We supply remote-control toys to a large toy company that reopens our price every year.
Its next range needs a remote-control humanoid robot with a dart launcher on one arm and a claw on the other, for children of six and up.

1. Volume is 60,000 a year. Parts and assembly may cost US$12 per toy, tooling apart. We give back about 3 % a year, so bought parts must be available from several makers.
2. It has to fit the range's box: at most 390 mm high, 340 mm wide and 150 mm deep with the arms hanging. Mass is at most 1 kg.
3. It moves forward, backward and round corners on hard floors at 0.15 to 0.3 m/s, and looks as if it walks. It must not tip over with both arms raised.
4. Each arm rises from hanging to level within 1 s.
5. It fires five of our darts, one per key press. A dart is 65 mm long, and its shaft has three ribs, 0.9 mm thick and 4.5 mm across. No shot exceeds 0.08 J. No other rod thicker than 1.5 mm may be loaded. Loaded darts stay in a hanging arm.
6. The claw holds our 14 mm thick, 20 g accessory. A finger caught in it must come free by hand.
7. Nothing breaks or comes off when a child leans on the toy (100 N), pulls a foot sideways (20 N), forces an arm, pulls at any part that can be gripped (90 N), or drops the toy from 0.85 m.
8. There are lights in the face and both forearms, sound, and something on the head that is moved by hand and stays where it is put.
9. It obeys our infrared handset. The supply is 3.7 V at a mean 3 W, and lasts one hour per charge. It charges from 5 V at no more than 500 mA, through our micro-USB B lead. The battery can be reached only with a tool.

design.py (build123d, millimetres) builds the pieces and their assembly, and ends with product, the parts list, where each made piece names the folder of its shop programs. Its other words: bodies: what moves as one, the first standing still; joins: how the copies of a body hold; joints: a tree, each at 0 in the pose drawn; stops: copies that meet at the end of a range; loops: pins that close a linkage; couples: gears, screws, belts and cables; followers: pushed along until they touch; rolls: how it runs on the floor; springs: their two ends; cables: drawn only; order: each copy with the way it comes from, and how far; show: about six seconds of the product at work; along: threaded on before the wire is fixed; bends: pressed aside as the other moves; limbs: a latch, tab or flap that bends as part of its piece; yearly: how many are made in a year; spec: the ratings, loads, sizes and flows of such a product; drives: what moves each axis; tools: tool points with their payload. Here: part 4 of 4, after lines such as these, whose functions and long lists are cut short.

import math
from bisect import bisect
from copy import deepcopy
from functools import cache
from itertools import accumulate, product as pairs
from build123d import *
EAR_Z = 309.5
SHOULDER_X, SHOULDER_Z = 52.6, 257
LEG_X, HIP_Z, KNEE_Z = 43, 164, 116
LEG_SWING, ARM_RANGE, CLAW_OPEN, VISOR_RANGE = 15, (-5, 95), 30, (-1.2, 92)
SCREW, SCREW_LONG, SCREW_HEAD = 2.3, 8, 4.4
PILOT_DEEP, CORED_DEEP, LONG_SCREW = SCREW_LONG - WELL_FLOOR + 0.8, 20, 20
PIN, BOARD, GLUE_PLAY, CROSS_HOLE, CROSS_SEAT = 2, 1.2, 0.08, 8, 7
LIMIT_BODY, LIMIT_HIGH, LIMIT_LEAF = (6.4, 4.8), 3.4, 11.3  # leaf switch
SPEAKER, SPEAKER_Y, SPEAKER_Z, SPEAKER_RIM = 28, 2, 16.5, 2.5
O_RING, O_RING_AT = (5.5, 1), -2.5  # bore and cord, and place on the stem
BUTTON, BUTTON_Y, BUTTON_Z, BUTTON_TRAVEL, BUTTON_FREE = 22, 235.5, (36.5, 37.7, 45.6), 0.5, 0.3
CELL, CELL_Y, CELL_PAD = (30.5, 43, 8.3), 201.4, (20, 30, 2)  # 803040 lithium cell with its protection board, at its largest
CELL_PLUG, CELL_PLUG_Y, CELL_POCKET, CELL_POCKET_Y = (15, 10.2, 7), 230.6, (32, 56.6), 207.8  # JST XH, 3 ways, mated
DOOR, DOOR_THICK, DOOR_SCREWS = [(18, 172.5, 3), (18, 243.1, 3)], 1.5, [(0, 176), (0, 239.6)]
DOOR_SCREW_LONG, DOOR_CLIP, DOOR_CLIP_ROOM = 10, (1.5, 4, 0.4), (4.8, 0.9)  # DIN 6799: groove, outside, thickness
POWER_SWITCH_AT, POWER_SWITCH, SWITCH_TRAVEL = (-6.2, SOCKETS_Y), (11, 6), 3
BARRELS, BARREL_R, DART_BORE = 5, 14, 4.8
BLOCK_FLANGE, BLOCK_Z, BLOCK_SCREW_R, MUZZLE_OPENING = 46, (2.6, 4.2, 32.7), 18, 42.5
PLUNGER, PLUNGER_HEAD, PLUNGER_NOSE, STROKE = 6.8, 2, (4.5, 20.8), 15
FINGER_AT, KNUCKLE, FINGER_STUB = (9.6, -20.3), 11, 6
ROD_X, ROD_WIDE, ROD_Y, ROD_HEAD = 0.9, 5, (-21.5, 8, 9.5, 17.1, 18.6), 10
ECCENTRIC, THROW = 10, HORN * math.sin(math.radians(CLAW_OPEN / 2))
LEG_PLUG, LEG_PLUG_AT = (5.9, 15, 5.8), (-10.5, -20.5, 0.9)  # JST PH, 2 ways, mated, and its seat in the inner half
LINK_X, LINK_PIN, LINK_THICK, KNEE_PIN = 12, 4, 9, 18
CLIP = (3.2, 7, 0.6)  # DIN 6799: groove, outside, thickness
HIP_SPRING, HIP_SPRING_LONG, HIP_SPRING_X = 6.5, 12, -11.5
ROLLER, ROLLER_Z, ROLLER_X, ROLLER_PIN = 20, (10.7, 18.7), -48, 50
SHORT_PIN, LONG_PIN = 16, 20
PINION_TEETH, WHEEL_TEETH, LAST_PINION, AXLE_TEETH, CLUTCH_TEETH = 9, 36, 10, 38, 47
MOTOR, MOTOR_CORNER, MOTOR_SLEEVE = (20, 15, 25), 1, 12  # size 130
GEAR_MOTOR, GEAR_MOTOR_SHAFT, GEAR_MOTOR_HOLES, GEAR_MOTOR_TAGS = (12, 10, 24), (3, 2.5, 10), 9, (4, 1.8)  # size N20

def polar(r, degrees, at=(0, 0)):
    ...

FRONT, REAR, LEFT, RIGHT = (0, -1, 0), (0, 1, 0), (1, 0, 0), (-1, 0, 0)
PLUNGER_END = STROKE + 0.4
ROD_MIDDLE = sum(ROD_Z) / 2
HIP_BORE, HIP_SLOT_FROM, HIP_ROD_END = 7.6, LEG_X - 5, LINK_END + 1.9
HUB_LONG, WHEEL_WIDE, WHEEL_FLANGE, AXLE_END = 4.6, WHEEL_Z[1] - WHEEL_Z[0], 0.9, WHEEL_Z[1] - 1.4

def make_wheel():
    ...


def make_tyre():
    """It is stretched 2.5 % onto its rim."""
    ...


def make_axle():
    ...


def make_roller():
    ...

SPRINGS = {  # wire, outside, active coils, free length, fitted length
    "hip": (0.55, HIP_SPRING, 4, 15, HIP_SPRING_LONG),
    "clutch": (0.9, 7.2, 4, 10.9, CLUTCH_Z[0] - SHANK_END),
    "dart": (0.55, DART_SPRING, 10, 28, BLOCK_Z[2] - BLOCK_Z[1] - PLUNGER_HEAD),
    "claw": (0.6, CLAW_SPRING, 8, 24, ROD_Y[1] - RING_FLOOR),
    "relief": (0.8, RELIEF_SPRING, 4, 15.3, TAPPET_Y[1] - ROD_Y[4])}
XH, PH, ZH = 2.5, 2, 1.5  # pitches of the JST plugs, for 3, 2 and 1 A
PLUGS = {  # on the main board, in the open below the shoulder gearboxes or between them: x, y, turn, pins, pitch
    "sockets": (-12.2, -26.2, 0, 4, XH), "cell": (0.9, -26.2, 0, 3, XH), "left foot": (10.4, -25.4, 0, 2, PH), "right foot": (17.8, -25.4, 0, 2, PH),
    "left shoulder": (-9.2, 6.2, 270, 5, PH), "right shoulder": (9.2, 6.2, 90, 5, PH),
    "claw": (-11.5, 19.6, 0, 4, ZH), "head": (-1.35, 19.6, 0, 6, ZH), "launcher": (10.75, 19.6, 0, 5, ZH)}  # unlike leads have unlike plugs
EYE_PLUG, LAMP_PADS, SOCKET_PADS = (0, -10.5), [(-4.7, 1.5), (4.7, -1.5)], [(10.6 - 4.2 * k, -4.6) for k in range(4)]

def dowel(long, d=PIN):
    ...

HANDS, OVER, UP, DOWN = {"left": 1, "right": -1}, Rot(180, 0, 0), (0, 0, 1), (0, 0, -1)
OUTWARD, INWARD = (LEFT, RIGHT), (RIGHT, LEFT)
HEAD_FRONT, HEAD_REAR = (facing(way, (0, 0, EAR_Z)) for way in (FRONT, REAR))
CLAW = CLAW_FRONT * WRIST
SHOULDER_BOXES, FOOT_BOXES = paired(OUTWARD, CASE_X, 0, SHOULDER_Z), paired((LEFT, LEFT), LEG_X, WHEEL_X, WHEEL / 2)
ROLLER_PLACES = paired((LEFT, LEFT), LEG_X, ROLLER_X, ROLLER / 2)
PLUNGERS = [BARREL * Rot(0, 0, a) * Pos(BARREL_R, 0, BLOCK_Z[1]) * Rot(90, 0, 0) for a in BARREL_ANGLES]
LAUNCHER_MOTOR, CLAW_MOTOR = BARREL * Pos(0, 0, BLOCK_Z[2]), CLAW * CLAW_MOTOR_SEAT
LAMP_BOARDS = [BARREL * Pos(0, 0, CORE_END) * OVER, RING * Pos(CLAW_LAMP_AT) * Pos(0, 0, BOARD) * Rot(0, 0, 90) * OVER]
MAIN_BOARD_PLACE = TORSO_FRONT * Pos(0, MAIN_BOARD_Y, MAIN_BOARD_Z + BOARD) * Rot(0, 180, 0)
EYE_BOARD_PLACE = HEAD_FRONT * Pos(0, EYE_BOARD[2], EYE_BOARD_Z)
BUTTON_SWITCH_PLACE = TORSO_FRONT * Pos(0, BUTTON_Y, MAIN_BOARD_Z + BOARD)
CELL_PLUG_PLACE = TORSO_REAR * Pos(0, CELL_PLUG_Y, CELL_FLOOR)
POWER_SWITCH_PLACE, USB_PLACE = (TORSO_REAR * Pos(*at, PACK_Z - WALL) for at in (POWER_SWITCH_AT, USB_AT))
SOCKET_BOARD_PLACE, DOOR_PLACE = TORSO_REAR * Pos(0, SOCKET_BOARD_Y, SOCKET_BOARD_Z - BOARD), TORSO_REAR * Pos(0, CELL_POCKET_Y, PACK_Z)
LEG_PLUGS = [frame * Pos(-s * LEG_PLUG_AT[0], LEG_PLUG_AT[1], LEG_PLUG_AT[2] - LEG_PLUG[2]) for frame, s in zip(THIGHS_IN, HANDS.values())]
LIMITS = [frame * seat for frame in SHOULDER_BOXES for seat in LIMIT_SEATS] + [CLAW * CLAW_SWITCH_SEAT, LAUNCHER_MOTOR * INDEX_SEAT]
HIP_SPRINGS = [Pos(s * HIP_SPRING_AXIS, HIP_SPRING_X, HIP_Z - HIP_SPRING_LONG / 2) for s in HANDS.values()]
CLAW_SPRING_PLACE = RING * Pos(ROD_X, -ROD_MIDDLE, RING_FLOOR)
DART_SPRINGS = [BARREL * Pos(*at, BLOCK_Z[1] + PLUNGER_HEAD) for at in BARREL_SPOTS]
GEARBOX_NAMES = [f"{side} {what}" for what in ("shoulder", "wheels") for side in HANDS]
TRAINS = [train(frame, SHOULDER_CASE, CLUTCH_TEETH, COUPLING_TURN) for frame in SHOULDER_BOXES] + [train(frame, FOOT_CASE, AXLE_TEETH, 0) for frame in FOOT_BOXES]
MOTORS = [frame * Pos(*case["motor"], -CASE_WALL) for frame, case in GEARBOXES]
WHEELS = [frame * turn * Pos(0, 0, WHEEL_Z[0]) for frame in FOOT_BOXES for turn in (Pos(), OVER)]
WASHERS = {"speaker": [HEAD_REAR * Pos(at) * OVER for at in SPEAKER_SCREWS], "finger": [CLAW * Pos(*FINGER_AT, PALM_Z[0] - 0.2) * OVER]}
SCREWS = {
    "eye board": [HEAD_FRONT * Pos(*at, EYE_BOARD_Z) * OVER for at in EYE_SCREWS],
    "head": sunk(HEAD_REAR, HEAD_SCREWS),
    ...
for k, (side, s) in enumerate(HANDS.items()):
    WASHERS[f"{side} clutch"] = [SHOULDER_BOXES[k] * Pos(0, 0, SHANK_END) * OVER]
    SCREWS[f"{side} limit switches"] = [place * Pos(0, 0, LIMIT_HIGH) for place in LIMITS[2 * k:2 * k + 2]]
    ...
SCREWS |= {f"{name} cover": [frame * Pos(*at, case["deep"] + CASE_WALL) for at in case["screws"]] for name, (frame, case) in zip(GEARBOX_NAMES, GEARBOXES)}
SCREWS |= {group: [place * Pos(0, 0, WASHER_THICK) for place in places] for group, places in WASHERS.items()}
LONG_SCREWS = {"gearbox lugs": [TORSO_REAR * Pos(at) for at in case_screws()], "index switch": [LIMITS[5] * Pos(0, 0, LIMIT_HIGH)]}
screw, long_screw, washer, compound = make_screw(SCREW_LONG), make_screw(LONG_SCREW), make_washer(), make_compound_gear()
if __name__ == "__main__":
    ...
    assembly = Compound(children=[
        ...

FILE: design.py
        *[place * make_axle() for place in FOOT_BOXES],  # Axle
        *[place * make_wheel() for place in WHEELS],  # Wheel
        *[place * Pos(0, 0, WHEEL_FLANGE) * make_tyre() for place in WHEELS],  # Tyre
        *[place * Pos(0, 0, -ROLLER_PIN / 2) * dowel(ROLLER_PIN) for place in ROLLER_PLACES],  # Roller pin
        *[place * Pos(0, 0, s * sum(ROLLER_Z) / 2) * make_roller() for place in ROLLER_PLACES for s in (1, -1)],  # Roller
        *[place * washer for places in WASHERS.values() for place in places],  # Washer
        *[place * screw for places in SCREWS.values() for place in places],  # Screw
        *[place * long_screw for places in LONG_SCREWS.values() for place in places],  # Long screw
    ])


# ================================================================ the product
def spot(place, *at):
    return [round(v, 3) for v in (place * Pos(*at, *[0] * (3 - len(at)))).position]


def heading(place, *way):
    return [round(v, 4) for v in (place * Pos(*way)).position - place.position]


def copies(name, *numbers):
    return [f"{name}-{n}" for n in numbers]


def numbered(name, table, groups):
    first = dict(zip(table, accumulate((len(places) for places in table.values()), initial=1)))
    return [f"{name}-{first[group] + k}" for group in groups for k in range(len(table[group]))]


def screws(*groups):
    return numbered("Screw", SCREWS, groups)


def long_screws(*groups):
    return numbered("Long screw", LONG_SCREWS, groups)


def washers(*groups):
    return numbered("Washer", WASHERS, groups)


def put(what, way=None, travel=40):
    return {"put": [what] if isinstance(what, str) else what} | ({"from": list(way), "travel": travel} if way else {})


def group(name, *steps):
    return {"group": name, "steps": list(steps)}


def hinge(name, on, at, axis, **more):
    return {"name": name, "type": "hinge", "on": on, "moves": name, "at": list(at), "axis": list(axis)} | more


def slide(name, on, at, axis, travel, **more):
    return hinge(name, on, at, axis, range=[0, travel], **more) | {"type": "slide"}


def made(material, finish, names):
    return {name: {"folder": name.lower().replace(" ", "_"), "material": material, "finish": finish} for name in names.split(", ")}


def bought(what, finish, grams, **more):
    return {"bought": what, "finish": finish, "grams": grams} | more


MOTOR_130, MOTOR_N20 = "DC motor size 130, 3.7 V 0.5 A 9000 rpm, stalls at 1.5 A, suppressed by 100 nF across its tags", "N20 gear motor 3.7 V 0.3 A, 150:1, 60 rpm"
TACT_SWITCH, SLIDE_SWITCH = "tactile push switch 6 x 6 x 5, 12 V 50 mA", "slide switch 11 x 6, 12 V 3 A"
PIECES = {
    **made("ABS", "white plastic", "Torso front, Torso rear, Battery door, Head front, Head rear, Left pod front, Left pod rear, Right pod front, Right pod rear, Launcher forearm front, "
           "Launcher forearm rear, Claw forearm front, Claw forearm rear, Claw base, Claw finger, Hip block half, Thigh outer, Left thigh inner, Right thigh inner, "
           "Left shin outer, Left shin inner, Right shin outer, Right shin inner, Sole"),
    **made("ABS", "#1673c8 plastic", "Forehead insert, Thigh panel, Leg link"),
    **made("ABS", "#c4c6cc paint", "Upper arm grooved half, Upper arm tongued half, Knee cap, Ankle cap, Heel cap"),
    **made("ABS", "black plastic", "Chest button, Ear cap, Barrel block"),
    **made("acetal (POM)", "black plastic", "Shoulder gear case, Shoulder gear cover, Foot gear case, Foot gear cover"),
    **made("PC", "#0c0c10 plastic", "Face window"),
    **made("PC", "#5a1410 plastic", "Visor"),
    **made("PC", "clear", "Muzzle, Wrist ring"),
    **made("acetal (POM)", "#ece8dc plastic", "Motor pinion, Compound gear, Last compound gear, Clutch gear, Coupling, Switch cam, Axle gear, Wheel, Roller, Barrel cover, Plunger, Release cam, Push rod, Tappet, Eccentric"),
    **made("TPE", "black rubber", "Tyre"),
    **made("free-cutting steel 11SMnPb30", "steel", "Axle"),
    **made("spring steel", "steel", "Hip spring, Clutch spring, Dart spring, Claw spring, Relief spring"),
    **made("FR4", "green", "Main board, Socket board, Eye board, Lamp board"),
    "Screw": {"bought": f"TAPPING {SCREW}x{SCREW_LONG}"},
    "Long screw": {"bought": f"TAPPING {SCREW}x{LONG_SCREW}"},
    "Door screw": bought(f"captive pan head tapping screw {SCREW} x {DOOR_SCREW_LONG}, grooved for an E-clip", "steel", 0.45, material="steel",
                         threads=[{"male": True, "d": SCREW, "pitch": -1.035, "from": [0, 0, -DOOR_THICK - DOOR_CLIP_ROOM[1]], "to": [0, 0, -DOOR_SCREW_LONG]}]),
    "Door clip": {"bought": f"DIN6799 {DOOR_CLIP[0]}"},
    "Cell pad": bought("self-adhesive foam pad {} x {} x {}".format(*CELL_PAD), "black rubber", 0.05, material="foam"),
    "Motor screw": {"bought": "ISO7045 M1.6x3"},
    "Washer": {"bought": "ISO7089 M3"},
    "Hip rod": bought(f"hardened steel pivot pin {LINK_PIN} x {2 * HIP_ROD_END:.0f}, grooved for two E-clips", "steel", 9.7, material="steel"),
    "Hip clip": {"bought": f"DIN6799 {CLIP[0]}"},
    "Cell plug": bought("JST XH inline plug and socket, 3 ways, 3 A", "white plastic", 0.8),
    "Leg plug": bought("JST PH inline plug and socket, 2 ways, 2 A", "white plastic", 0.4),
    "Link pin": {"bought": f"ISO2338 {LINK_PIN}x{KNEE_PIN}"},
    "O-ring": {"bought": f"ORING {O_RING[0]}x{O_RING[1]}"},
    "Cable sleeve": bought("rubber grommet sleeve, bore 2 mm, for a 3.6 mm hole in a 2 mm wall", "black rubber", 0.05, material="rubber"),
    **{name: {"bought": f"ISO2338 {PIN}x{long}"} for name, long in (("Shoulder gear pin", LONG_PIN), ("Foot gear pin", SHORT_PIN), ("Roller pin", ROLLER_PIN))},
    "Motor": bought(MOTOR_130, "steel", 16),
    "Motor shaft": bought(MOTOR_130, "steel", 0.85),
    "Gear motor": bought(MOTOR_N20, "steel", 9, threads=[{"male": False, "d": 1.6, "pitch": 0.35, "from": [s * GEAR_MOTOR_HOLES / 2, 0, 0], "to": [s * GEAR_MOTOR_HOLES / 2, 0, -2]} for s in (-1, 1)]),
    "Gear motor shaft": bought(MOTOR_N20, "steel", 1),
    "Limit switch": bought("leaf limit switch 12 V 0.1 A", "black plastic", 0.3, flexible=True),
    "Standby switch": bought(TACT_SWITCH, "black plastic", 0.2),
    "Standby switch plunger": bought(TACT_SWITCH, "black plastic", 0.05),
    "Power switch": bought(SLIDE_SWITCH, "steel", 0.8),
    "Power switch knob": bought(SLIDE_SWITCH, "black plastic", 0.1),
    "Charging socket": bought("upright micro-USB B socket 5 V 1 A, through-hole", "steel", 0.5),
    "Speaker": bought("speaker 28 mm, 8 ohm 0.5 W", "black plastic", 5),
    "Cell": bought("lithium polymer cell 803040, 3.7 V 0.9 Ah, 5 C, with protection and thermistor", "#2a62b8 plastic", 19)}

ARM_AXIS, LEG_AXIS = RIGHT, LEFT
CLAW_UP, CLAW_DOWN = heading(CLAW, 0, 1, 0), heading(CLAW, 0, -1, 0)
BODIES = {"torso": [], "visor": ["Visor-1"], "power switch": ["Power switch knob-1"],
          "chest button": ["Chest button-1", "Standby switch plunger-1"],  # the button only rests on the plunger, and has its free play alone
          "release cam": ["Release cam-1", "Gear motor shaft-1"], "eccentric": ["Eccentric-1", "Gear motor shaft-2"],
          "push rod": ["Push rod-1", "Tappet-1", "Relief spring-1"],  # the tappet slides on the rod only when the finger is forced
          "finger": ["Claw finger-1", *screws("finger"), *washers("finger")]}
JOINTS = [hinge("visor", "torso", (0, 0, EAR_Z), LEFT, range=list(VISOR_RANGE), holds_by=["O-ring-1", "Visor-1"]),
          slide("chest button", "torso", spot(BUTTON_SWITCH_PLACE), REAR, BUTTON_TRAVEL, holds_by=["Standby switch-1", "Standby switch plunger-1"]) | {"range": [-BUTTON_FREE, BUTTON_TRAVEL]},
          slide("power switch", "torso", spot(POWER_SWITCH_PLACE), RIGHT, SWITCH_TRAVEL, holds_by=["Power switch-1", "Power switch knob-1"])]
STOPS = [{"joint": "visor", "at": at, "between": ["Visor-1", half]} for at, half in zip(VISOR_RANGE, ("Head rear-1", "Head front-1"))]
JOINS = [["Forehead insert-1", "Head front-1", "glue"], ["Cell pad-1", "Battery door-1", "glue"], ["Tappet-1", "Push rod-1", "snap"],
         ["Standby switch-1", "Main board-1", "solder"], ["Power switch-1", "Socket board-1", "solder"], ["Charging socket-1", "Socket board-1", "solder"],
         ["Release cam-1", "Gear motor shaft-1", "press"], ["Eccentric-1", "Gear motor shaft-2", "press"]]
LOOPS, COUPLES, DRIVES, BENDS, SPRING_ENDS, ORDER = [], [], [], [], [], []
FOREARMS = [["Claw forearm front-1", "Claw forearm rear-1", "Wrist ring-1", "Claw base-1", "Claw spring-1", "Gear motor-2", "Lamp board-2", "Limit switch-5", *screws("claw lamp", "claw switch")],
            ["Launcher forearm front-1", "Launcher forearm rear-1", "Muzzle-1", "Barrel block-1", "Barrel cover-1", "Gear motor-1", "Lamp board-1", *copies("Motor screw", 1, 2),
             *copies("Dart spring", *range(1, BARRELS + 1)), "Limit switch-6", *screws("launcher lamp", "muzzle", "barrel cover"), *long_screws("index switch")]]
ARM_HALVES = [("Upper arm grooved half-1", "Upper arm tongued half-1"), ("Upper arm tongued half-2", "Upper arm grooved half-2")]

for k, (side, s) in enumerate(HANDS.items()):
    n, pair, name, hip = k + 1, (2 * k + 1, 2 * k + 2), side.title(), f"{side} hip"
    shins, thighs = [f"{name} shin {half}-1" for half in ("outer", "inner")], [f"Thigh outer-{n}", f"{name} thigh inner-1"]
    BODIES |= {f"{side} shoulder": [f"{name} pod front-1", f"{name} pod rear-1", *ARM_HALVES[k], f"Cable sleeve-{n}", *FOREARMS[k], f"Coupling-{n}", f"Clutch gear-{n}", f"Clutch spring-{n}", f"Switch cam-{n}",
                                    *screws(f"{side} pod", f"{side} forearm", f"{side} clutch"), *washers(f"{side} clutch")],
               hip: [*thighs, f"Thigh panel-{n}", f"Leg plug-{n}", *copies("Knee cap", *pair), *screws(f"{side} thigh")],
               f"{side} link": [f"Leg link-{n}"],
               f"{side} knee": [*shins, f"Link pin-{n}", f"Sole-{n}", f"Foot gear case-{n}", f"Foot gear cover-{n}", f"Motor-{n + 2}", *copies("Foot gear pin", *pair),
                                *copies("Ankle cap", *pair), *copies("Heel cap", *pair), *screws(f"{side} shin", f"{side} sole", f"{side} wheels cover")],
               f"{side} wheels": [f"Axle-{n}", f"Axle gear-{n}", *copies("Wheel", *pair), *copies("Tyre", *pair)],
               f"{side} rollers": [f"Roller pin-{n}", *copies("Roller", *pair)]}
    # The limit switches end a shoulder's range. Hips and knees have no drive: the feet, driven in turn, swing them against their springs.
    JOINTS += [hinge(f"{side} shoulder", "torso", (s * SHOULDER_X, 0, SHOULDER_Z), ARM_AXIS, range=list(ARM_RANGE)),
               hinge(hip, "torso", (s * LEG_X, 0, HIP_Z), LEG_AXIS, range=[-LEG_SWING, LEG_SWING]),
               hinge(f"{side} knee", hip, (s * LEG_X, 0, KNEE_Z), LEG_AXIS, range=[-LEG_SWING, LEG_SWING]),
               hinge(f"{side} link", "torso", (s * LEG_X, LINK_X, HIP_Z), LEG_AXIS, range=[-LEG_SWING, LEG_SWING]),
               hinge(f"{side} wheels", f"{side} knee", spot(FOOT_BOXES[k]), LEG_AXIS),
               hinge(f"{side} rollers", f"{side} knee", spot(ROLLER_PLACES[k]), LEG_AXIS)]
    STOPS += [{"joint": hip, "at": at, "between": [thighs[1], "Hip rod-1"]} for at in (-LEG_SWING, LEG_SWING)]
    LOOPS += [{"between": [f"{side} link", f"{side} knee"], "at": [s * LEG_X, LINK_X, KNEE_Z], "axis": list(LEG_AXIS)}]
    SPRING_ENDS += [{"copy": f"Hip spring-{n}", "from": ["torso", spot(HIP_SPRINGS[k])], "to": [hip, spot(HIP_SPRINGS[k], 0, 0, HIP_SPRING_LONG)], "window": True}]
    BENDS += [[switch, f"Switch cam-{n}"] for switch in copies("Limit switch", *pair)]
    JOINS += [[f"Thigh panel-{n}", thighs[0], "glue"], [f"Axle gear-{n}", f"Axle-{n}", "press"]]
    for m, shin, thigh in zip(pair, shins, thighs):
        JOINS += [[f"{cap}-{m}", half, "glue"] for cap, half in (("Knee cap", thigh), ("Ankle cap", shin), ("Heel cap", shin))]
        JOINS += [[f"{piece}-{m}", on, "press"] for piece, on in (("Wheel", f"Axle-{n}"), ("Tyre", f"Wheel-{m}"), ("Roller", f"Roller pin-{n}"))]

# Each gearbox: a size 130 motor and spur stages of module 0.5, 301:1 at a shoulder and 61:1 in a foot. A shoulder's peak is what its clutch holds.
compounds = iter(copies("Compound gear", *range(1, 7)))
for k, (name, places) in enumerate(zip(GEARBOX_NAMES, TRAINS)):
    side, n, foot = name.split()[0], k % 2 + 1, k > 1
    kind, way, axis = ("Foot", LEFT, LEG_AXIS) if foot else ("Shoulder", OUTWARD[k], ARM_AXIS)
    case, back, motor, pins = f"{kind} gear case-{n}", [-v for v in way], [f"Motor-{k + 1}", f"Motor shaft-{k + 1}"], copies(f"{kind} gear pin", 2 * n - 1, 2 * n)
    gears = [f"Last compound gear-{k + 1}", *[next(compounds) for place in places[1:-1]], f"Motor pinion-{k + 1}"]
    bodies = [f"{name} gear {len(gears) - 1 - i}" for i in range(len(gears) - 1)] + [f"{name} motor"]
    leads, wheel, ratio = name, f"Axle gear-{n}" if foot else f"Clutch gear-{n}", (AXLE_TEETH if foot else CLUTCH_TEETH) / LAST_PINION
    for body, gear, place in zip(bodies, gears, places):
        BODIES[body] = [gear]
        JOINTS.append(hinge(body, f"{side} knee" if foot else "torso", spot(place), axis))
        COUPLES.append({"follows": body, "drive": leads, "ratio": -ratio, "between": [gear, wheel]})
        leads, wheel, ratio = body, gear, WHEEL_TEETH / PINION_TEETH
    BODIES[leads].append(motor[1])
    JOINS += [[gears[-1], motor[1], "press"], [motor[0], case, "press"], *[[pin, case, "press"] for pin in pins]]
    DRIVES.append({"joint": name, "by": motor} | ({"rated": 0.04, "peak": 0.1, "speed": 890} if foot else {"rated": 0.15, "peak": 0.23, "speed": 180}))
    steps = [put(case), put(pins, way), put(motor, back), *[put(gear, way) for gear in reversed(gears)]]
    if foot:
        ORDER += [group(f"{side} axle", put(f"Axle-{n}"), put(f"Axle gear-{n}", way))]
        ORDER += [group(f"wheel {m}", put(f"Wheel-{m}"), put(f"Tyre-{m}", out, 15)) for m, out in zip((2 * n - 1, 2 * n), OUTWARD)]
        steps += [put(f"@{side} axle", way, 60), put(f"Foot gear cover-{n}", way), put(screws(f"{name} cover"), way), put(f"@wheel {2 * n - 1}", way, 20), put(f"@wheel {2 * n}", back, 20)]
    else:
        ORDER += [group(f"{side} clutch", put(f"Coupling-{n}"), *[put(part, back, 20) for part in (f"Clutch gear-{n}", f"Clutch spring-{n}", washers(f"{side} clutch"), screws(f"{side} clutch"))])]
        steps += [put(part, way) for part in (f"@{side} clutch", f"Shoulder gear cover-{n}", screws(f"{name} cover"), f"Switch cam-{n}", copies("Limit switch", 2 * n - 1, 2 * n), screws(f"{side} limit switches"))]
    ORDER.append(group(f"{name} gearbox", *steps))

# The claw: half a turn of the eccentric opens it, and the next half turn lets its spring shut it. A key press runs the motor until the claw's switch changes:
# it closes 7 deg before open and opens 13 deg before shut.
JOINTS += [hinge("eccentric", "left shoulder", spot(CLAW_MOTOR), REAR), slide("push rod", "left shoulder", spot(CLAW, ROD_X, 0, ROD_MIDDLE), CLAW_DOWN, 2 * THROW),
           hinge("finger", "left shoulder", spot(CLAW, *FINGER_AT, ROD_MIDDLE), FRONT, range=[0, CLAW_OPEN])]
FOLLOWERS = [{"joint": "push rod", "between": ["Tappet-1", "Eccentric-1"], "toward": -1}]
COUPLES += [{"follows": "finger", "drive": "push rod", "ratio": CLAW_OPEN / (2 * THROW), "between": ["Claw finger-1", "Push rod-1"]}]  # the horn swings in the rod's slot, so the true ratio varies by 3 %
SPRING_ENDS += [{"copy": "Claw spring-1", "from": ["left shoulder", spot(CLAW_SPRING_PLACE)], "to": ["push rod", spot(CLAW_SPRING_PLACE, 0, 0, SPRINGS["claw"][4])]}]

# The launcher: a dart pushes its plunger up until the barb catches, and the cam trips the catches in turn.
# A key press runs the motor until a spoke has closed the index switch and let it go again
JOINTS += [hinge("release cam", "right shoulder", spot(LAUNCHER_MOTOR), UP)]
DRIVES += [{"joint": name, "by": [f"Gear motor-{n}", f"Gear motor shaft-{n}"], "rated": 0.03, "peak": 0.09, "speed": 360} for n, name in ((1, "release cam"), (2, "eccentric"))]
BENDS += [["Limit switch-5", "Eccentric-1"], ["Limit switch-6", "Release cam-1"]]
LIMBS = []
for n, place in enumerate(DART_SPRINGS, 1):
    BODIES[f"plunger {n}"] = [f"Plunger-{n}"]
    JOINTS.append(slide(f"plunger {n}", "right shoulder", spot(place), UP, PLUNGER_END))
    LIMBS.append({"name": f"catch {n}", "of": f"Plunger-{n}", "box": [[-3, PLUNGER_HEAD, -3], [3, BLOCK_Z[2], 3]], "at": spot(place), "axis": heading(PLUNGERS[n - 1], 0, 0, -1), "range": [0, 10]})
    FOLLOWERS.append({"joint": f"catch {n}", "between": [f"catch {n}", "Barrel cover-1", "Release cam-1"], "toward": -1})
    SPRING_ENDS.append({"copy": f"Dart spring-{n}", "from": [f"plunger {n}", spot(place)], "to": ["right shoulder", spot(place, 0, 0, SPRINGS["dart"][4])]})

ORDER += [
    *[group(f"{side} ear", put(f"Ear cap-{k + 1}"), put(f"O-ring-{k + 1}", INWARD[k], 10)) for k, side in enumerate(HANDS)],
    group("visor", put("Visor-1"), put("@left ear", LEFT, 15), put("@right ear", RIGHT, 15)),
    group("back of head", put("Head rear-1"), put("Speaker-1", FRONT), put(washers("speaker"), FRONT), put(screws("speaker"), FRONT)),
    group("head", put("Head front-1"), put("Forehead insert-1", FRONT), put("Face window-1", REAR), put("Eye board-1", REAR), put(screws("eye board"), REAR),
          put("@visor") | {"path": [[0, 2, 0], [0, 2, 3], [0, 0, 50]]}, put("@back of head", REAR, 60), put(screws("head"), REAR)),
    group("release", put("Barrel cover-1"), put(["Gear motor-1", "Gear motor shaft-1"], DOWN), put(copies("Motor screw", 1, 2), UP)),
    group("launcher", put("Barrel block-1"), put("Lamp board-1", DOWN), put(screws("launcher lamp"), DOWN), put("Muzzle-1", DOWN), put(screws("muzzle"), UP),
          put(copies("Plunger", *range(1, BARRELS + 1)), UP), put(copies("Dart spring", *range(1, BARRELS + 1)), UP), put("@release", UP), put(screws("barrel cover"), UP), put("Release cam-1", UP),
          put("Limit switch-6", UP), put(long_screws("index switch"), UP)),
    group("claw", put("Wrist ring-1"), put("Lamp board-2", CLAW_UP), put(screws("claw lamp"), CLAW_UP), put("Claw base-1", CLAW_DOWN), put("Claw spring-1", CLAW_UP), put("Push rod-1", CLAW_UP),
          put("Relief spring-1", CLAW_UP), put("Tappet-1", CLAW_UP), put("Claw finger-1", FRONT), put(washers("finger"), REAR), put(screws("finger"), REAR)),
    group("hip block", put("Hip block half-1"), put("Hip block half-2", RIGHT), put(screws("hip block")[0], LEFT), put(screws("hip block")[1], RIGHT), put("Hip rod-1", LEFT, 100))]
LEG_STEPS = []
for k, side in enumerate(HANDS):
    n, name, out, inward = k + 1, side.title(), OUTWARD[k], INWARD[k]
    inside = [put("@launcher", FRONT, 60)] if k else [put(part, FRONT, 60) for part in (["Gear motor-2", "Gear motor shaft-2"], "@claw", "Eccentric-1", "Limit switch-5", screws("claw switch"))]
    ORDER += [
        group(f"{side} arm", put(FOREARMS[k][1]), *inside, put(ARM_HALVES[k][1], FRONT), put(f"Cable sleeve-{n}", FRONT), put(f"{name} pod rear-1", REAR), put(ARM_HALVES[k][0], FRONT), put(FOREARMS[k][0], FRONT, 60),
              put(f"{name} pod front-1", FRONT), put(screws(f"{side} forearm", f"{side} pod"), REAR), put(f"@{side} shoulder gearbox", inward)),
        group(f"{side} sole", put(f"Sole-{n}"), put(f"@{side} wheels gearbox", UP), put(screws(f"{side} sole"), UP)),
        group(f"{side} rollers", put(f"Roller pin-{n}"), put(f"Roller-{2 * n - 1}", LEFT, 20), put(f"Roller-{2 * n}", RIGHT, 20)),
        group(f"{side} shin", put(f"{name} shin outer-1"), put([f"@{side} sole", f"@{side} rollers"], inward, 70), put(f"Link pin-{n}", inward), put(f"Leg link-{n}", inward),
              put(f"{name} shin inner-1", inward, 50), put(screws(f"{side} shin"), inward),
              put([f"Ankle cap-{2 * n - 1}", f"Heel cap-{2 * n - 1}"], out, 10), put([f"Ankle cap-{2 * n}", f"Heel cap-{2 * n}"], inward, 10))]
    LEG_STEPS += [put(f"Hip spring-{n}", out, 10), put(f"{name} thigh inner-1", out), put(f"Knee cap-{2 * n}", inward, 10), put(f"@{side} shin", out, 50), put(f"Hip clip-{n}", REAR, 20),
                  put(f"Leg plug-{n}", out, 20), put(f"Thigh outer-{n}", out), put(screws(f"{side} thigh"), out), put([f"Thigh panel-{n}", f"Knee cap-{2 * n - 1}"], out, 10)]
ORDER += [
    group("legs", put("@hip block"), *LEG_STEPS),
    group("main board", put("Main board-1"), put(["Standby switch-1", "Standby switch plunger-1"], FRONT, 10)),
    group("socket board", put("Socket board-1"), put(["Power switch-1", "Power switch knob-1"], REAR, 10), put("Charging socket-1", REAR, 10)),
    group("back", put("Torso rear-1"), put("@socket board", FRONT), put(screws("socket board"), FRONT), put("Cell plug-1", REAR, 20)),
    group("door", put("Battery door-1"), put("Cell pad-1", FRONT, 10), put(copies("Door screw", 1, 2), REAR, 20), put(copies("Door clip", 1, 2), LEFT, 10)),
    put("Torso front-1"), put("Chest button-1", REAR, 60), put("@main board", REAR, 60), put(screws("main board"), REAR, 60), put("@right arm", REAR, 80), put("@left arm", REAR, 80), put(long_screws("gearbox lugs"), REAR),
    put("@head", REAR, 90), put("@legs", REAR, 120), put("@back", REAR, 70), put(screws("torso"), REAR), put("Cell-1", REAR, 20), put("@door", REAR, 20)]

PLUG_TOP = {ZH: 6, PH: 9, XH: 11}  # over the underside of the board


def pins(name, *numbers):
    """Where cores leave a plug of the main board, and which way."""
    x, y, turn, count, pitch = PLUGS[name]
    return [spot(MAIN_BOARD_PLACE, *polar(pitch * (n - (count + 1) / 2), turn, (x, y)), PLUG_TOP[pitch]) for n in numbers], REAR


def tags(place, xs, y, z):
    return [spot(place, x, y, z) for x in xs]


def bearings(points, first=None, last=None):
    legs = [(b - a).normalized() for a, b in zip(points, points[1:])]
    return [Vector(first or legs[0]), *[(a + b).normalized() for a, b in zip(legs, legs[1:])], Vector(last or legs[-1])]


def core(d, colour, stops, way_out=None, way_in=None):
    ways = bearings([Vector(at) for body, at in stops], way_out, way_in)
    return {"d": d, "finish": f"{colour} plastic", "through": [[body, *[[round(v, 3) for v in p] for p in (at, way)]] for (body, at), way in zip(stops, ways)]}


def link(body, *points):
    """A short core that takes VBAT on from one terminal to the next."""
    return core(0.7, "red", [(body, at) for at in points])


def lead(d, colours, start, ends, runs, way_in=None, tails=None):
    """Cores that run side by side from a plug, over points on each body that they pass, and then over their own tails to their terminals."""
    (starts, way_out), colours, cores = start, colours.split(), []
    middle = [(body, Vector(at)) for body, points in runs.items() for at in points]
    across, frames = Vector(starts[0]) - Vector(starts[-1]), []
    for (body, at), way in zip(middle, bearings([Vector(starts[0]), *[at for body, at in middle], Vector(ends[-1])])[1:]):
        across = (across - way * across.dot(way)).normalized()
        frames.append((body, Plane(at, x_dir=across, z_dir=way)))
    for k, colour in enumerate(colours):
        beside = polar(0.52 * d / math.sin(math.pi / len(colours)), 360 * k / len(colours))
        stops = [(body, frame.from_local_coords((*beside, 0))) for body, frame in frames]
        last = [(stops[-1][0], at) for at in (*(tails[k] if tails else ()), ends[k])]
        cores.append(core(d, colour, [(stops[0][0], starts[k]), *stops, *last], way_out, way_in))
    return cores


def motor_tags(k, hand=1):
    return tags(MOTORS[k], (4 * hand, -4 * hand), 6.4, -MOTOR[2] - 1)


def gear_motor_tags(place):
    return tags(place, (GEAR_MOTOR_TAGS[0], -GEAR_MOTOR_TAGS[0]), 0, 0.4 - GEAR_MOTOR[2] - GEAR_MOTOR_TAGS[1])


def switch_tags(k, hand=1):
    return [spot(LIMITS[k], 2.8, y, LIMIT_HIGH) for y in (hand, -hand)]


def cell_plug(end):
    return [spot(CELL_PLUG_PLACE, end * CELL_PLUG[0] / 2, XH * k, CELL_PLUG[2] / 2) for k in (-1, 0, 1)]


def leg_plug(k, end):
    return tags(LEG_PLUGS[k], (PH / 2, -PH / 2), end * LEG_PLUG[1] / 2, LEG_PLUG[2] / 2)


def lamp_pads(k, z):
    return [spot(LAMP_BOARDS[k], *at, z) for at in LAMP_PADS]


CLAW_TAGS, DART_TAGS, CLAW_LAMP, DART_LAMP = gear_motor_tags(CLAW_MOTOR), gear_motor_tags(LAUNCHER_MOTOR), lamp_pads(1, 0), lamp_pads(0, BOARD)

# Rails: VBAT 3.7 V 3 A, from the protected cell (4.5 A), by its plug behind the door (BT1), through the power switch (J2) and a 3 A polyfuse, on XH plugs and 22 AWG cores;
#   +3V0 0.25 A from U8, for the controller and the sound memory; VUSB 5 V 0.5 A, from the charging socket (J2) to the charger U6, which reads the cell's 10 k thermistor.
#   All six motors at their rated current take 2.6 A. The controller ramps them up one after another, and cuts one whose switch does not come in time.
# Foot motors (1.5 A stalled): bridges U4 and U5 (1.8 A), leads from J4 and J5 (2 A) through the hip block to a plug in each thigh, and on through the knee.
# Shoulder motors (1.5 A stalled): bridges U2 and U3, leads from J6 and J7 (2 A), which also carry each side's two limit switches to the controller.
# Claw and launcher motors (0.8 A stalled): switches Q1 and Q2 with flyback diodes, leads from J8 and J9 (1 A) through pod and upper arm. Their four cores are VBAT, which goes on
#   from terminal to terminal in the forearm, the motor's return, the lamp board's return (Q4), and the forearm's switch, which reaches the controller through a divider.
# Head: J10 takes VBAT to the eye LEDs (Q3) and the infrared receiver, and the output of the amplifier U9 to the speaker. The chest button's switch sits on the main board.
# The claw's plug has four ways, the launcher's five (the first is empty) and the head's six, so that no lead is mistaken for another.
# There are no brakes and no encoders. The power switch cuts all drives, and the controller locks them out while the cell charges.
# The two leads of the back hang in a loop in the waist, so that it lies beside the front while they are plugged in.
CABLES = [
    *[core(1.3, colour, [("torso", at), ("torso", (at[0] + 4 + 1.4 * k, at[1], CELL_Y + CELL[1] / 2))], LEFT, DOWN) for k, (colour, at) in enumerate(zip(("red", "black", "white"), cell_plug(-1)))],
    *lead(1.3, "red black white", pins("cell", 1, 2, 3), cell_plug(1),
          {"torso": [(-2, -10.5, 215), (-6.5, -8, 198.5), (-12, 1, 183), (-10.5, 13.5, 194), (-8.5, 9.5, 215.5), (-11.5, 13, 225), (-13.5, 23, 228.5)]}, LEFT),
    *lead(1.3, "orange black red red", pins("sockets", 1, 2, 3, 4), [spot(SOCKET_BOARD_PLACE, *at) for at in SOCKET_PADS],
          {"torso": [(14, -9, 215.5), (16.5, -5.5, 194.5), (10.5, 4, 185.5), (1, 15, 195), (-3.5, 18.5, 217), (-4, 19.5, 227)]}, tails=[[spot(SOCKET_BOARD_PLACE, 0.8 * x + 1, y - 5, -3.3)] for x, y in SOCKET_PADS]),
    *lead(0.8, "red black white blue", pins("head", 1, 2, 3, 4), tags(EYE_BOARD_PLACE, [ZH * n for n in (-1.5, -0.5, 0.5, 1.5)], EYE_PLUG[1], BOARD - PLUG_TOP[ZH]),
          {"torso": [(2.5, -12, 268.5), (2.5, -2, 272), (2, 4.5, 280.5), (0.5, 2.5, 291)]}, FRONT),
    *lead(0.8, "yellow yellow", pins("head", 5, 6), tags(HEAD_REAR, (8, 11), SPEAKER_Y - 3, SPEAKER_Z),
          {"torso": [(-2.5, -9.5, 269), (-3.5, -1, 275.5), (-6, 6.5, 293), (-7, 9, 298)]}),
    *lead(1, "red black", pins("left shoulder", 1, 2), motor_tags(0, -1),
          {"torso": [(6, -13.5, 257.5), (-4, -6, 256.5), (-12.5, 1.5, 250.5)]}),
    *lead(0.6, "black green", pins("left shoulder", 3, 4), switch_tags(0),
          {"torso": [(11, -18, 256.5), (19, -23.5, 260), (35, -23.5, 256), (38.5, -21, 250)]}),
    *lead(0.6, "black green", pins("left shoulder", 3, 5), switch_tags(1, -1),
          {"torso": [(10.5, -17.5, 257.5), (19.5, -22.5, 262.5), (34.5, -18.5, 265), (42.5, 0, 267.5), (41.5, 14.5, 244)]}),
    *lead(1, "red black", pins("left foot", 1, 2), leg_plug(0, 1),
          {"torso": [(-10, -14, 217), (-4, -5, 199.5), (-1, -3.5, 178.5), (4.5, -2, 168.5), (19, 1, 164), (32, 1, 164), (39, -2, 164), (44.5, -9.5, 162)],
           "left hip": [(45, -11, 156)]}, DOWN),
    *lead(1, "red black", (leg_plug(0, -1), DOWN), motor_tags(2, -1),
          {"left hip": [(44, -9, 127)],
           "left knee": [(39.5, -5.5, 105), (33.5, -5.5, 89), (27.5, -6, 78), (23.5, -6, 71), (18, -5.5, 59)]}, DOWN),
    *lead(1, "red black", pins("right shoulder", 1, 2), motor_tags(1),
          {"torso": [(-6.5, -15.5, 252.5), (4.5, -11.5, 255), (12, -10.5, 251)]}),
    *lead(0.6, "black green", pins("right shoulder", 3, 5), switch_tags(2, -1),
          {"torso": [(-12, -18, 258.5), (-17.5, -20.5, 263.5), (-35.5, -19.5, 266), (-45.5, 4, 267.5), (-45.5, 7.5, 248), (-40.5, 14, 241)]}),
    *lead(0.6, "black green", pins("right shoulder", 3, 4), switch_tags(3),
          {"torso": [(-12, -18.5, 256), (-19, -24.5, 255.5), (-35, -23.5, 255.5), (-38.5, -21, 250)]}),
    *lead(1, "red black", pins("right foot", 1, 2), leg_plug(1, 1),
          {"torso": [(-16, -13, 217.5), (-8.5, -11.5, 204), (-1, -8.5, 190.5), (-0.5, -4, 173.5), (-8, -0.5, 165), (-29, 1.5, 163), (-36.5, 1, 164), (-40.5, -1, 164), (-44.5, -9.5, 162.5)],
           "right hip": [(-45.5, -11, 156)]}, DOWN),
    *lead(1, "red black", (leg_plug(1, -1), DOWN), motor_tags(3),
          {"right hip": [(-44, -9, 127)],
           "right knee": [(-42, -6.5, 115), (-42.5, -5.5, 102), (-48.5, -6, 81.5), (-57, -5.5, 67.5), (-63.5, -5, 58.5), (-70.5, -4, 44.5)]}, DOWN),
    *lead(0.7, "red orange blue green", pins("claw", 1, 2, 3, 4), [switch_tags(4)[0], CLAW_TAGS[0], CLAW_LAMP[1], switch_tags(4)[1]],
          {"torso": [(16, -19, 268.5), (35, -18, 268.5)],
           "left shoulder": [(42.5, -13, 252.5), (40.5, -3, 248.5), (48.5, 0, 249.5), (56.5, -1, 251), (67, 0, 258), (72.5, 0, 258), (84, 0, 250.5), (100.5, -2, 241.5),
                             (106, -4, 229.5), (107, -0.5, 218), (107, 0, 206.5)]},
          tails=[[(105, -3.5, 201), (112.5, -9.5, 196.5)], [(105, 3.5, 199), (118.5, 19.5, 204.5), (126, 23, 201.5)], [(110.5, 2.5, 202.5), (114, 8, 190), (116, 7, 176)], [(110.5, -3, 202.5), (114.5, -8, 199.5)]]),
    link("left shoulder", switch_tags(4)[0], (113.5, -8.5, 194.5), (112.5, -3.5, 195), (116, 13.5, 197.5), (122, 19.5, 199.5), (129.5, 24, 199.5), CLAW_TAGS[1]),
    link("left shoulder", switch_tags(4)[0], (117.5, -11.5, 193), (115, -8, 180), CLAW_LAMP[0]),
    *lead(0.7, "red orange blue green", pins("launcher", 5, 4, 3, 2), [switch_tags(5)[0], DART_TAGS[1], DART_LAMP[1], switch_tags(5)[1]],
          {"torso": [(-16.5, -18, 270), (-33.5, -17.5, 269.5)],
           "right shoulder": [(-40.5, -6.5, 252.5), (-44.5, -1.5, 249.5), (-53, 0.5, 250.5), (-59.5, 0.5, 253.5), (-67.5, 0.5, 258), (-73.5, 0, 257.5), (-85, 0.5, 250.5), (-99.5, -1, 241),
                              (-107, -3.5, 228), (-106.5, 0, 218), (-107, 0, 211.5)]},
          tails=[[(-108, 1.5, 204), (-116, 11, 207), (-109, 18.5, 206.5)], [(-104.5, -0.5, 201), (-103, -12.5, 198.5), (-101, -10.5, 184), (-107, -5, 170.5), (-116.5, -3, 163.5)],
                 [(-105, -2.5, 201), (-100, -9.5, 198), (-100, -9.5, 183.5), (-108.5, -4.5, 169), (-114, -5, 161), (-119, -7, 151), (-117.5, -5.5, 144.5)], [(-106.5, 0.5, 200), (-108, 10.5, 205.5), (-105, 14, 205)]]),
    link("right shoulder", switch_tags(5)[0], (-103, 17.5, 200.5), (-100.5, 16, 195.5), (-102, 13.5, 185), (-107.5, 11, 172), (-112.5, 5.5, 165.5), DART_TAGS[0]),
    link("right shoulder", DART_TAGS[0], (-115.5, -6.5, 159.5), (-118, -7.5, 151.5), (-119, -6.5, 144.5), DART_LAMP[0])]

product = {
    "name": "Remote-control humanoid toy robot", "yearly": 60000, "pieces": PIECES, "bodies": BODIES, "joins": JOINS, "joints": JOINTS, "stops": STOPS, "loops": LOOPS, "couples": COUPLES,
    "followers": FOLLOWERS, "limbs": LIMBS, "bends": BENDS, "springs": SPRING_ENDS, "drives": DRIVES, "cables": CABLES, "order": ORDER,
    "tools": [{"on": "Claw base-1", "at": spot(CLAW, 0, -31, ROD_MIDDLE), "payload_kg": 0.02}],
    "rolls": {"along": list(FRONT), "wheels": [[f"{side} {what}", *copies(piece, 2 * k + 1, 2 * k + 2)] for k, side in enumerate(HANDS) for what, piece in (("wheels", "Tyre"), ("rollers", "Roller"))]},
    "show": [{"light": True, "seconds": 0.3}, {"move": {"visor": VISOR_RANGE[1], "plunger 1": STROKE, "roll": 60}, "seconds": 1},
             {"move": {"left hip": -12, "right hip": 12, "right shoulder": 40, "roll": 100}, "seconds": 0.8},
             {"move": {"left hip": 12, "right hip": -12, "left shoulder": 40, "right shoulder": 0, "roll": 140}, "seconds": 0.8},
             {"move": {"left hip": 0, "right hip": 0, "left shoulder": 90, "right shoulder": 90}, "seconds": 1},
             {"move": {"eccentric": 180, "release cam": 192}, "seconds": 0.7}, {"move": {"plunger 1": 0}, "seconds": 0.1}, {"move": {"eccentric": 360, "release cam": 360}, "seconds": 0.7},
             {"move": {"left shoulder": 0, "right shoulder": 0, "visor": 0}, "seconds": 1}],
    "spec": {"size": [300, 130, 350], "grams": 800, "volts": 3.7, "watts": 3, "run_hours": 1}}  # grams: an estimate
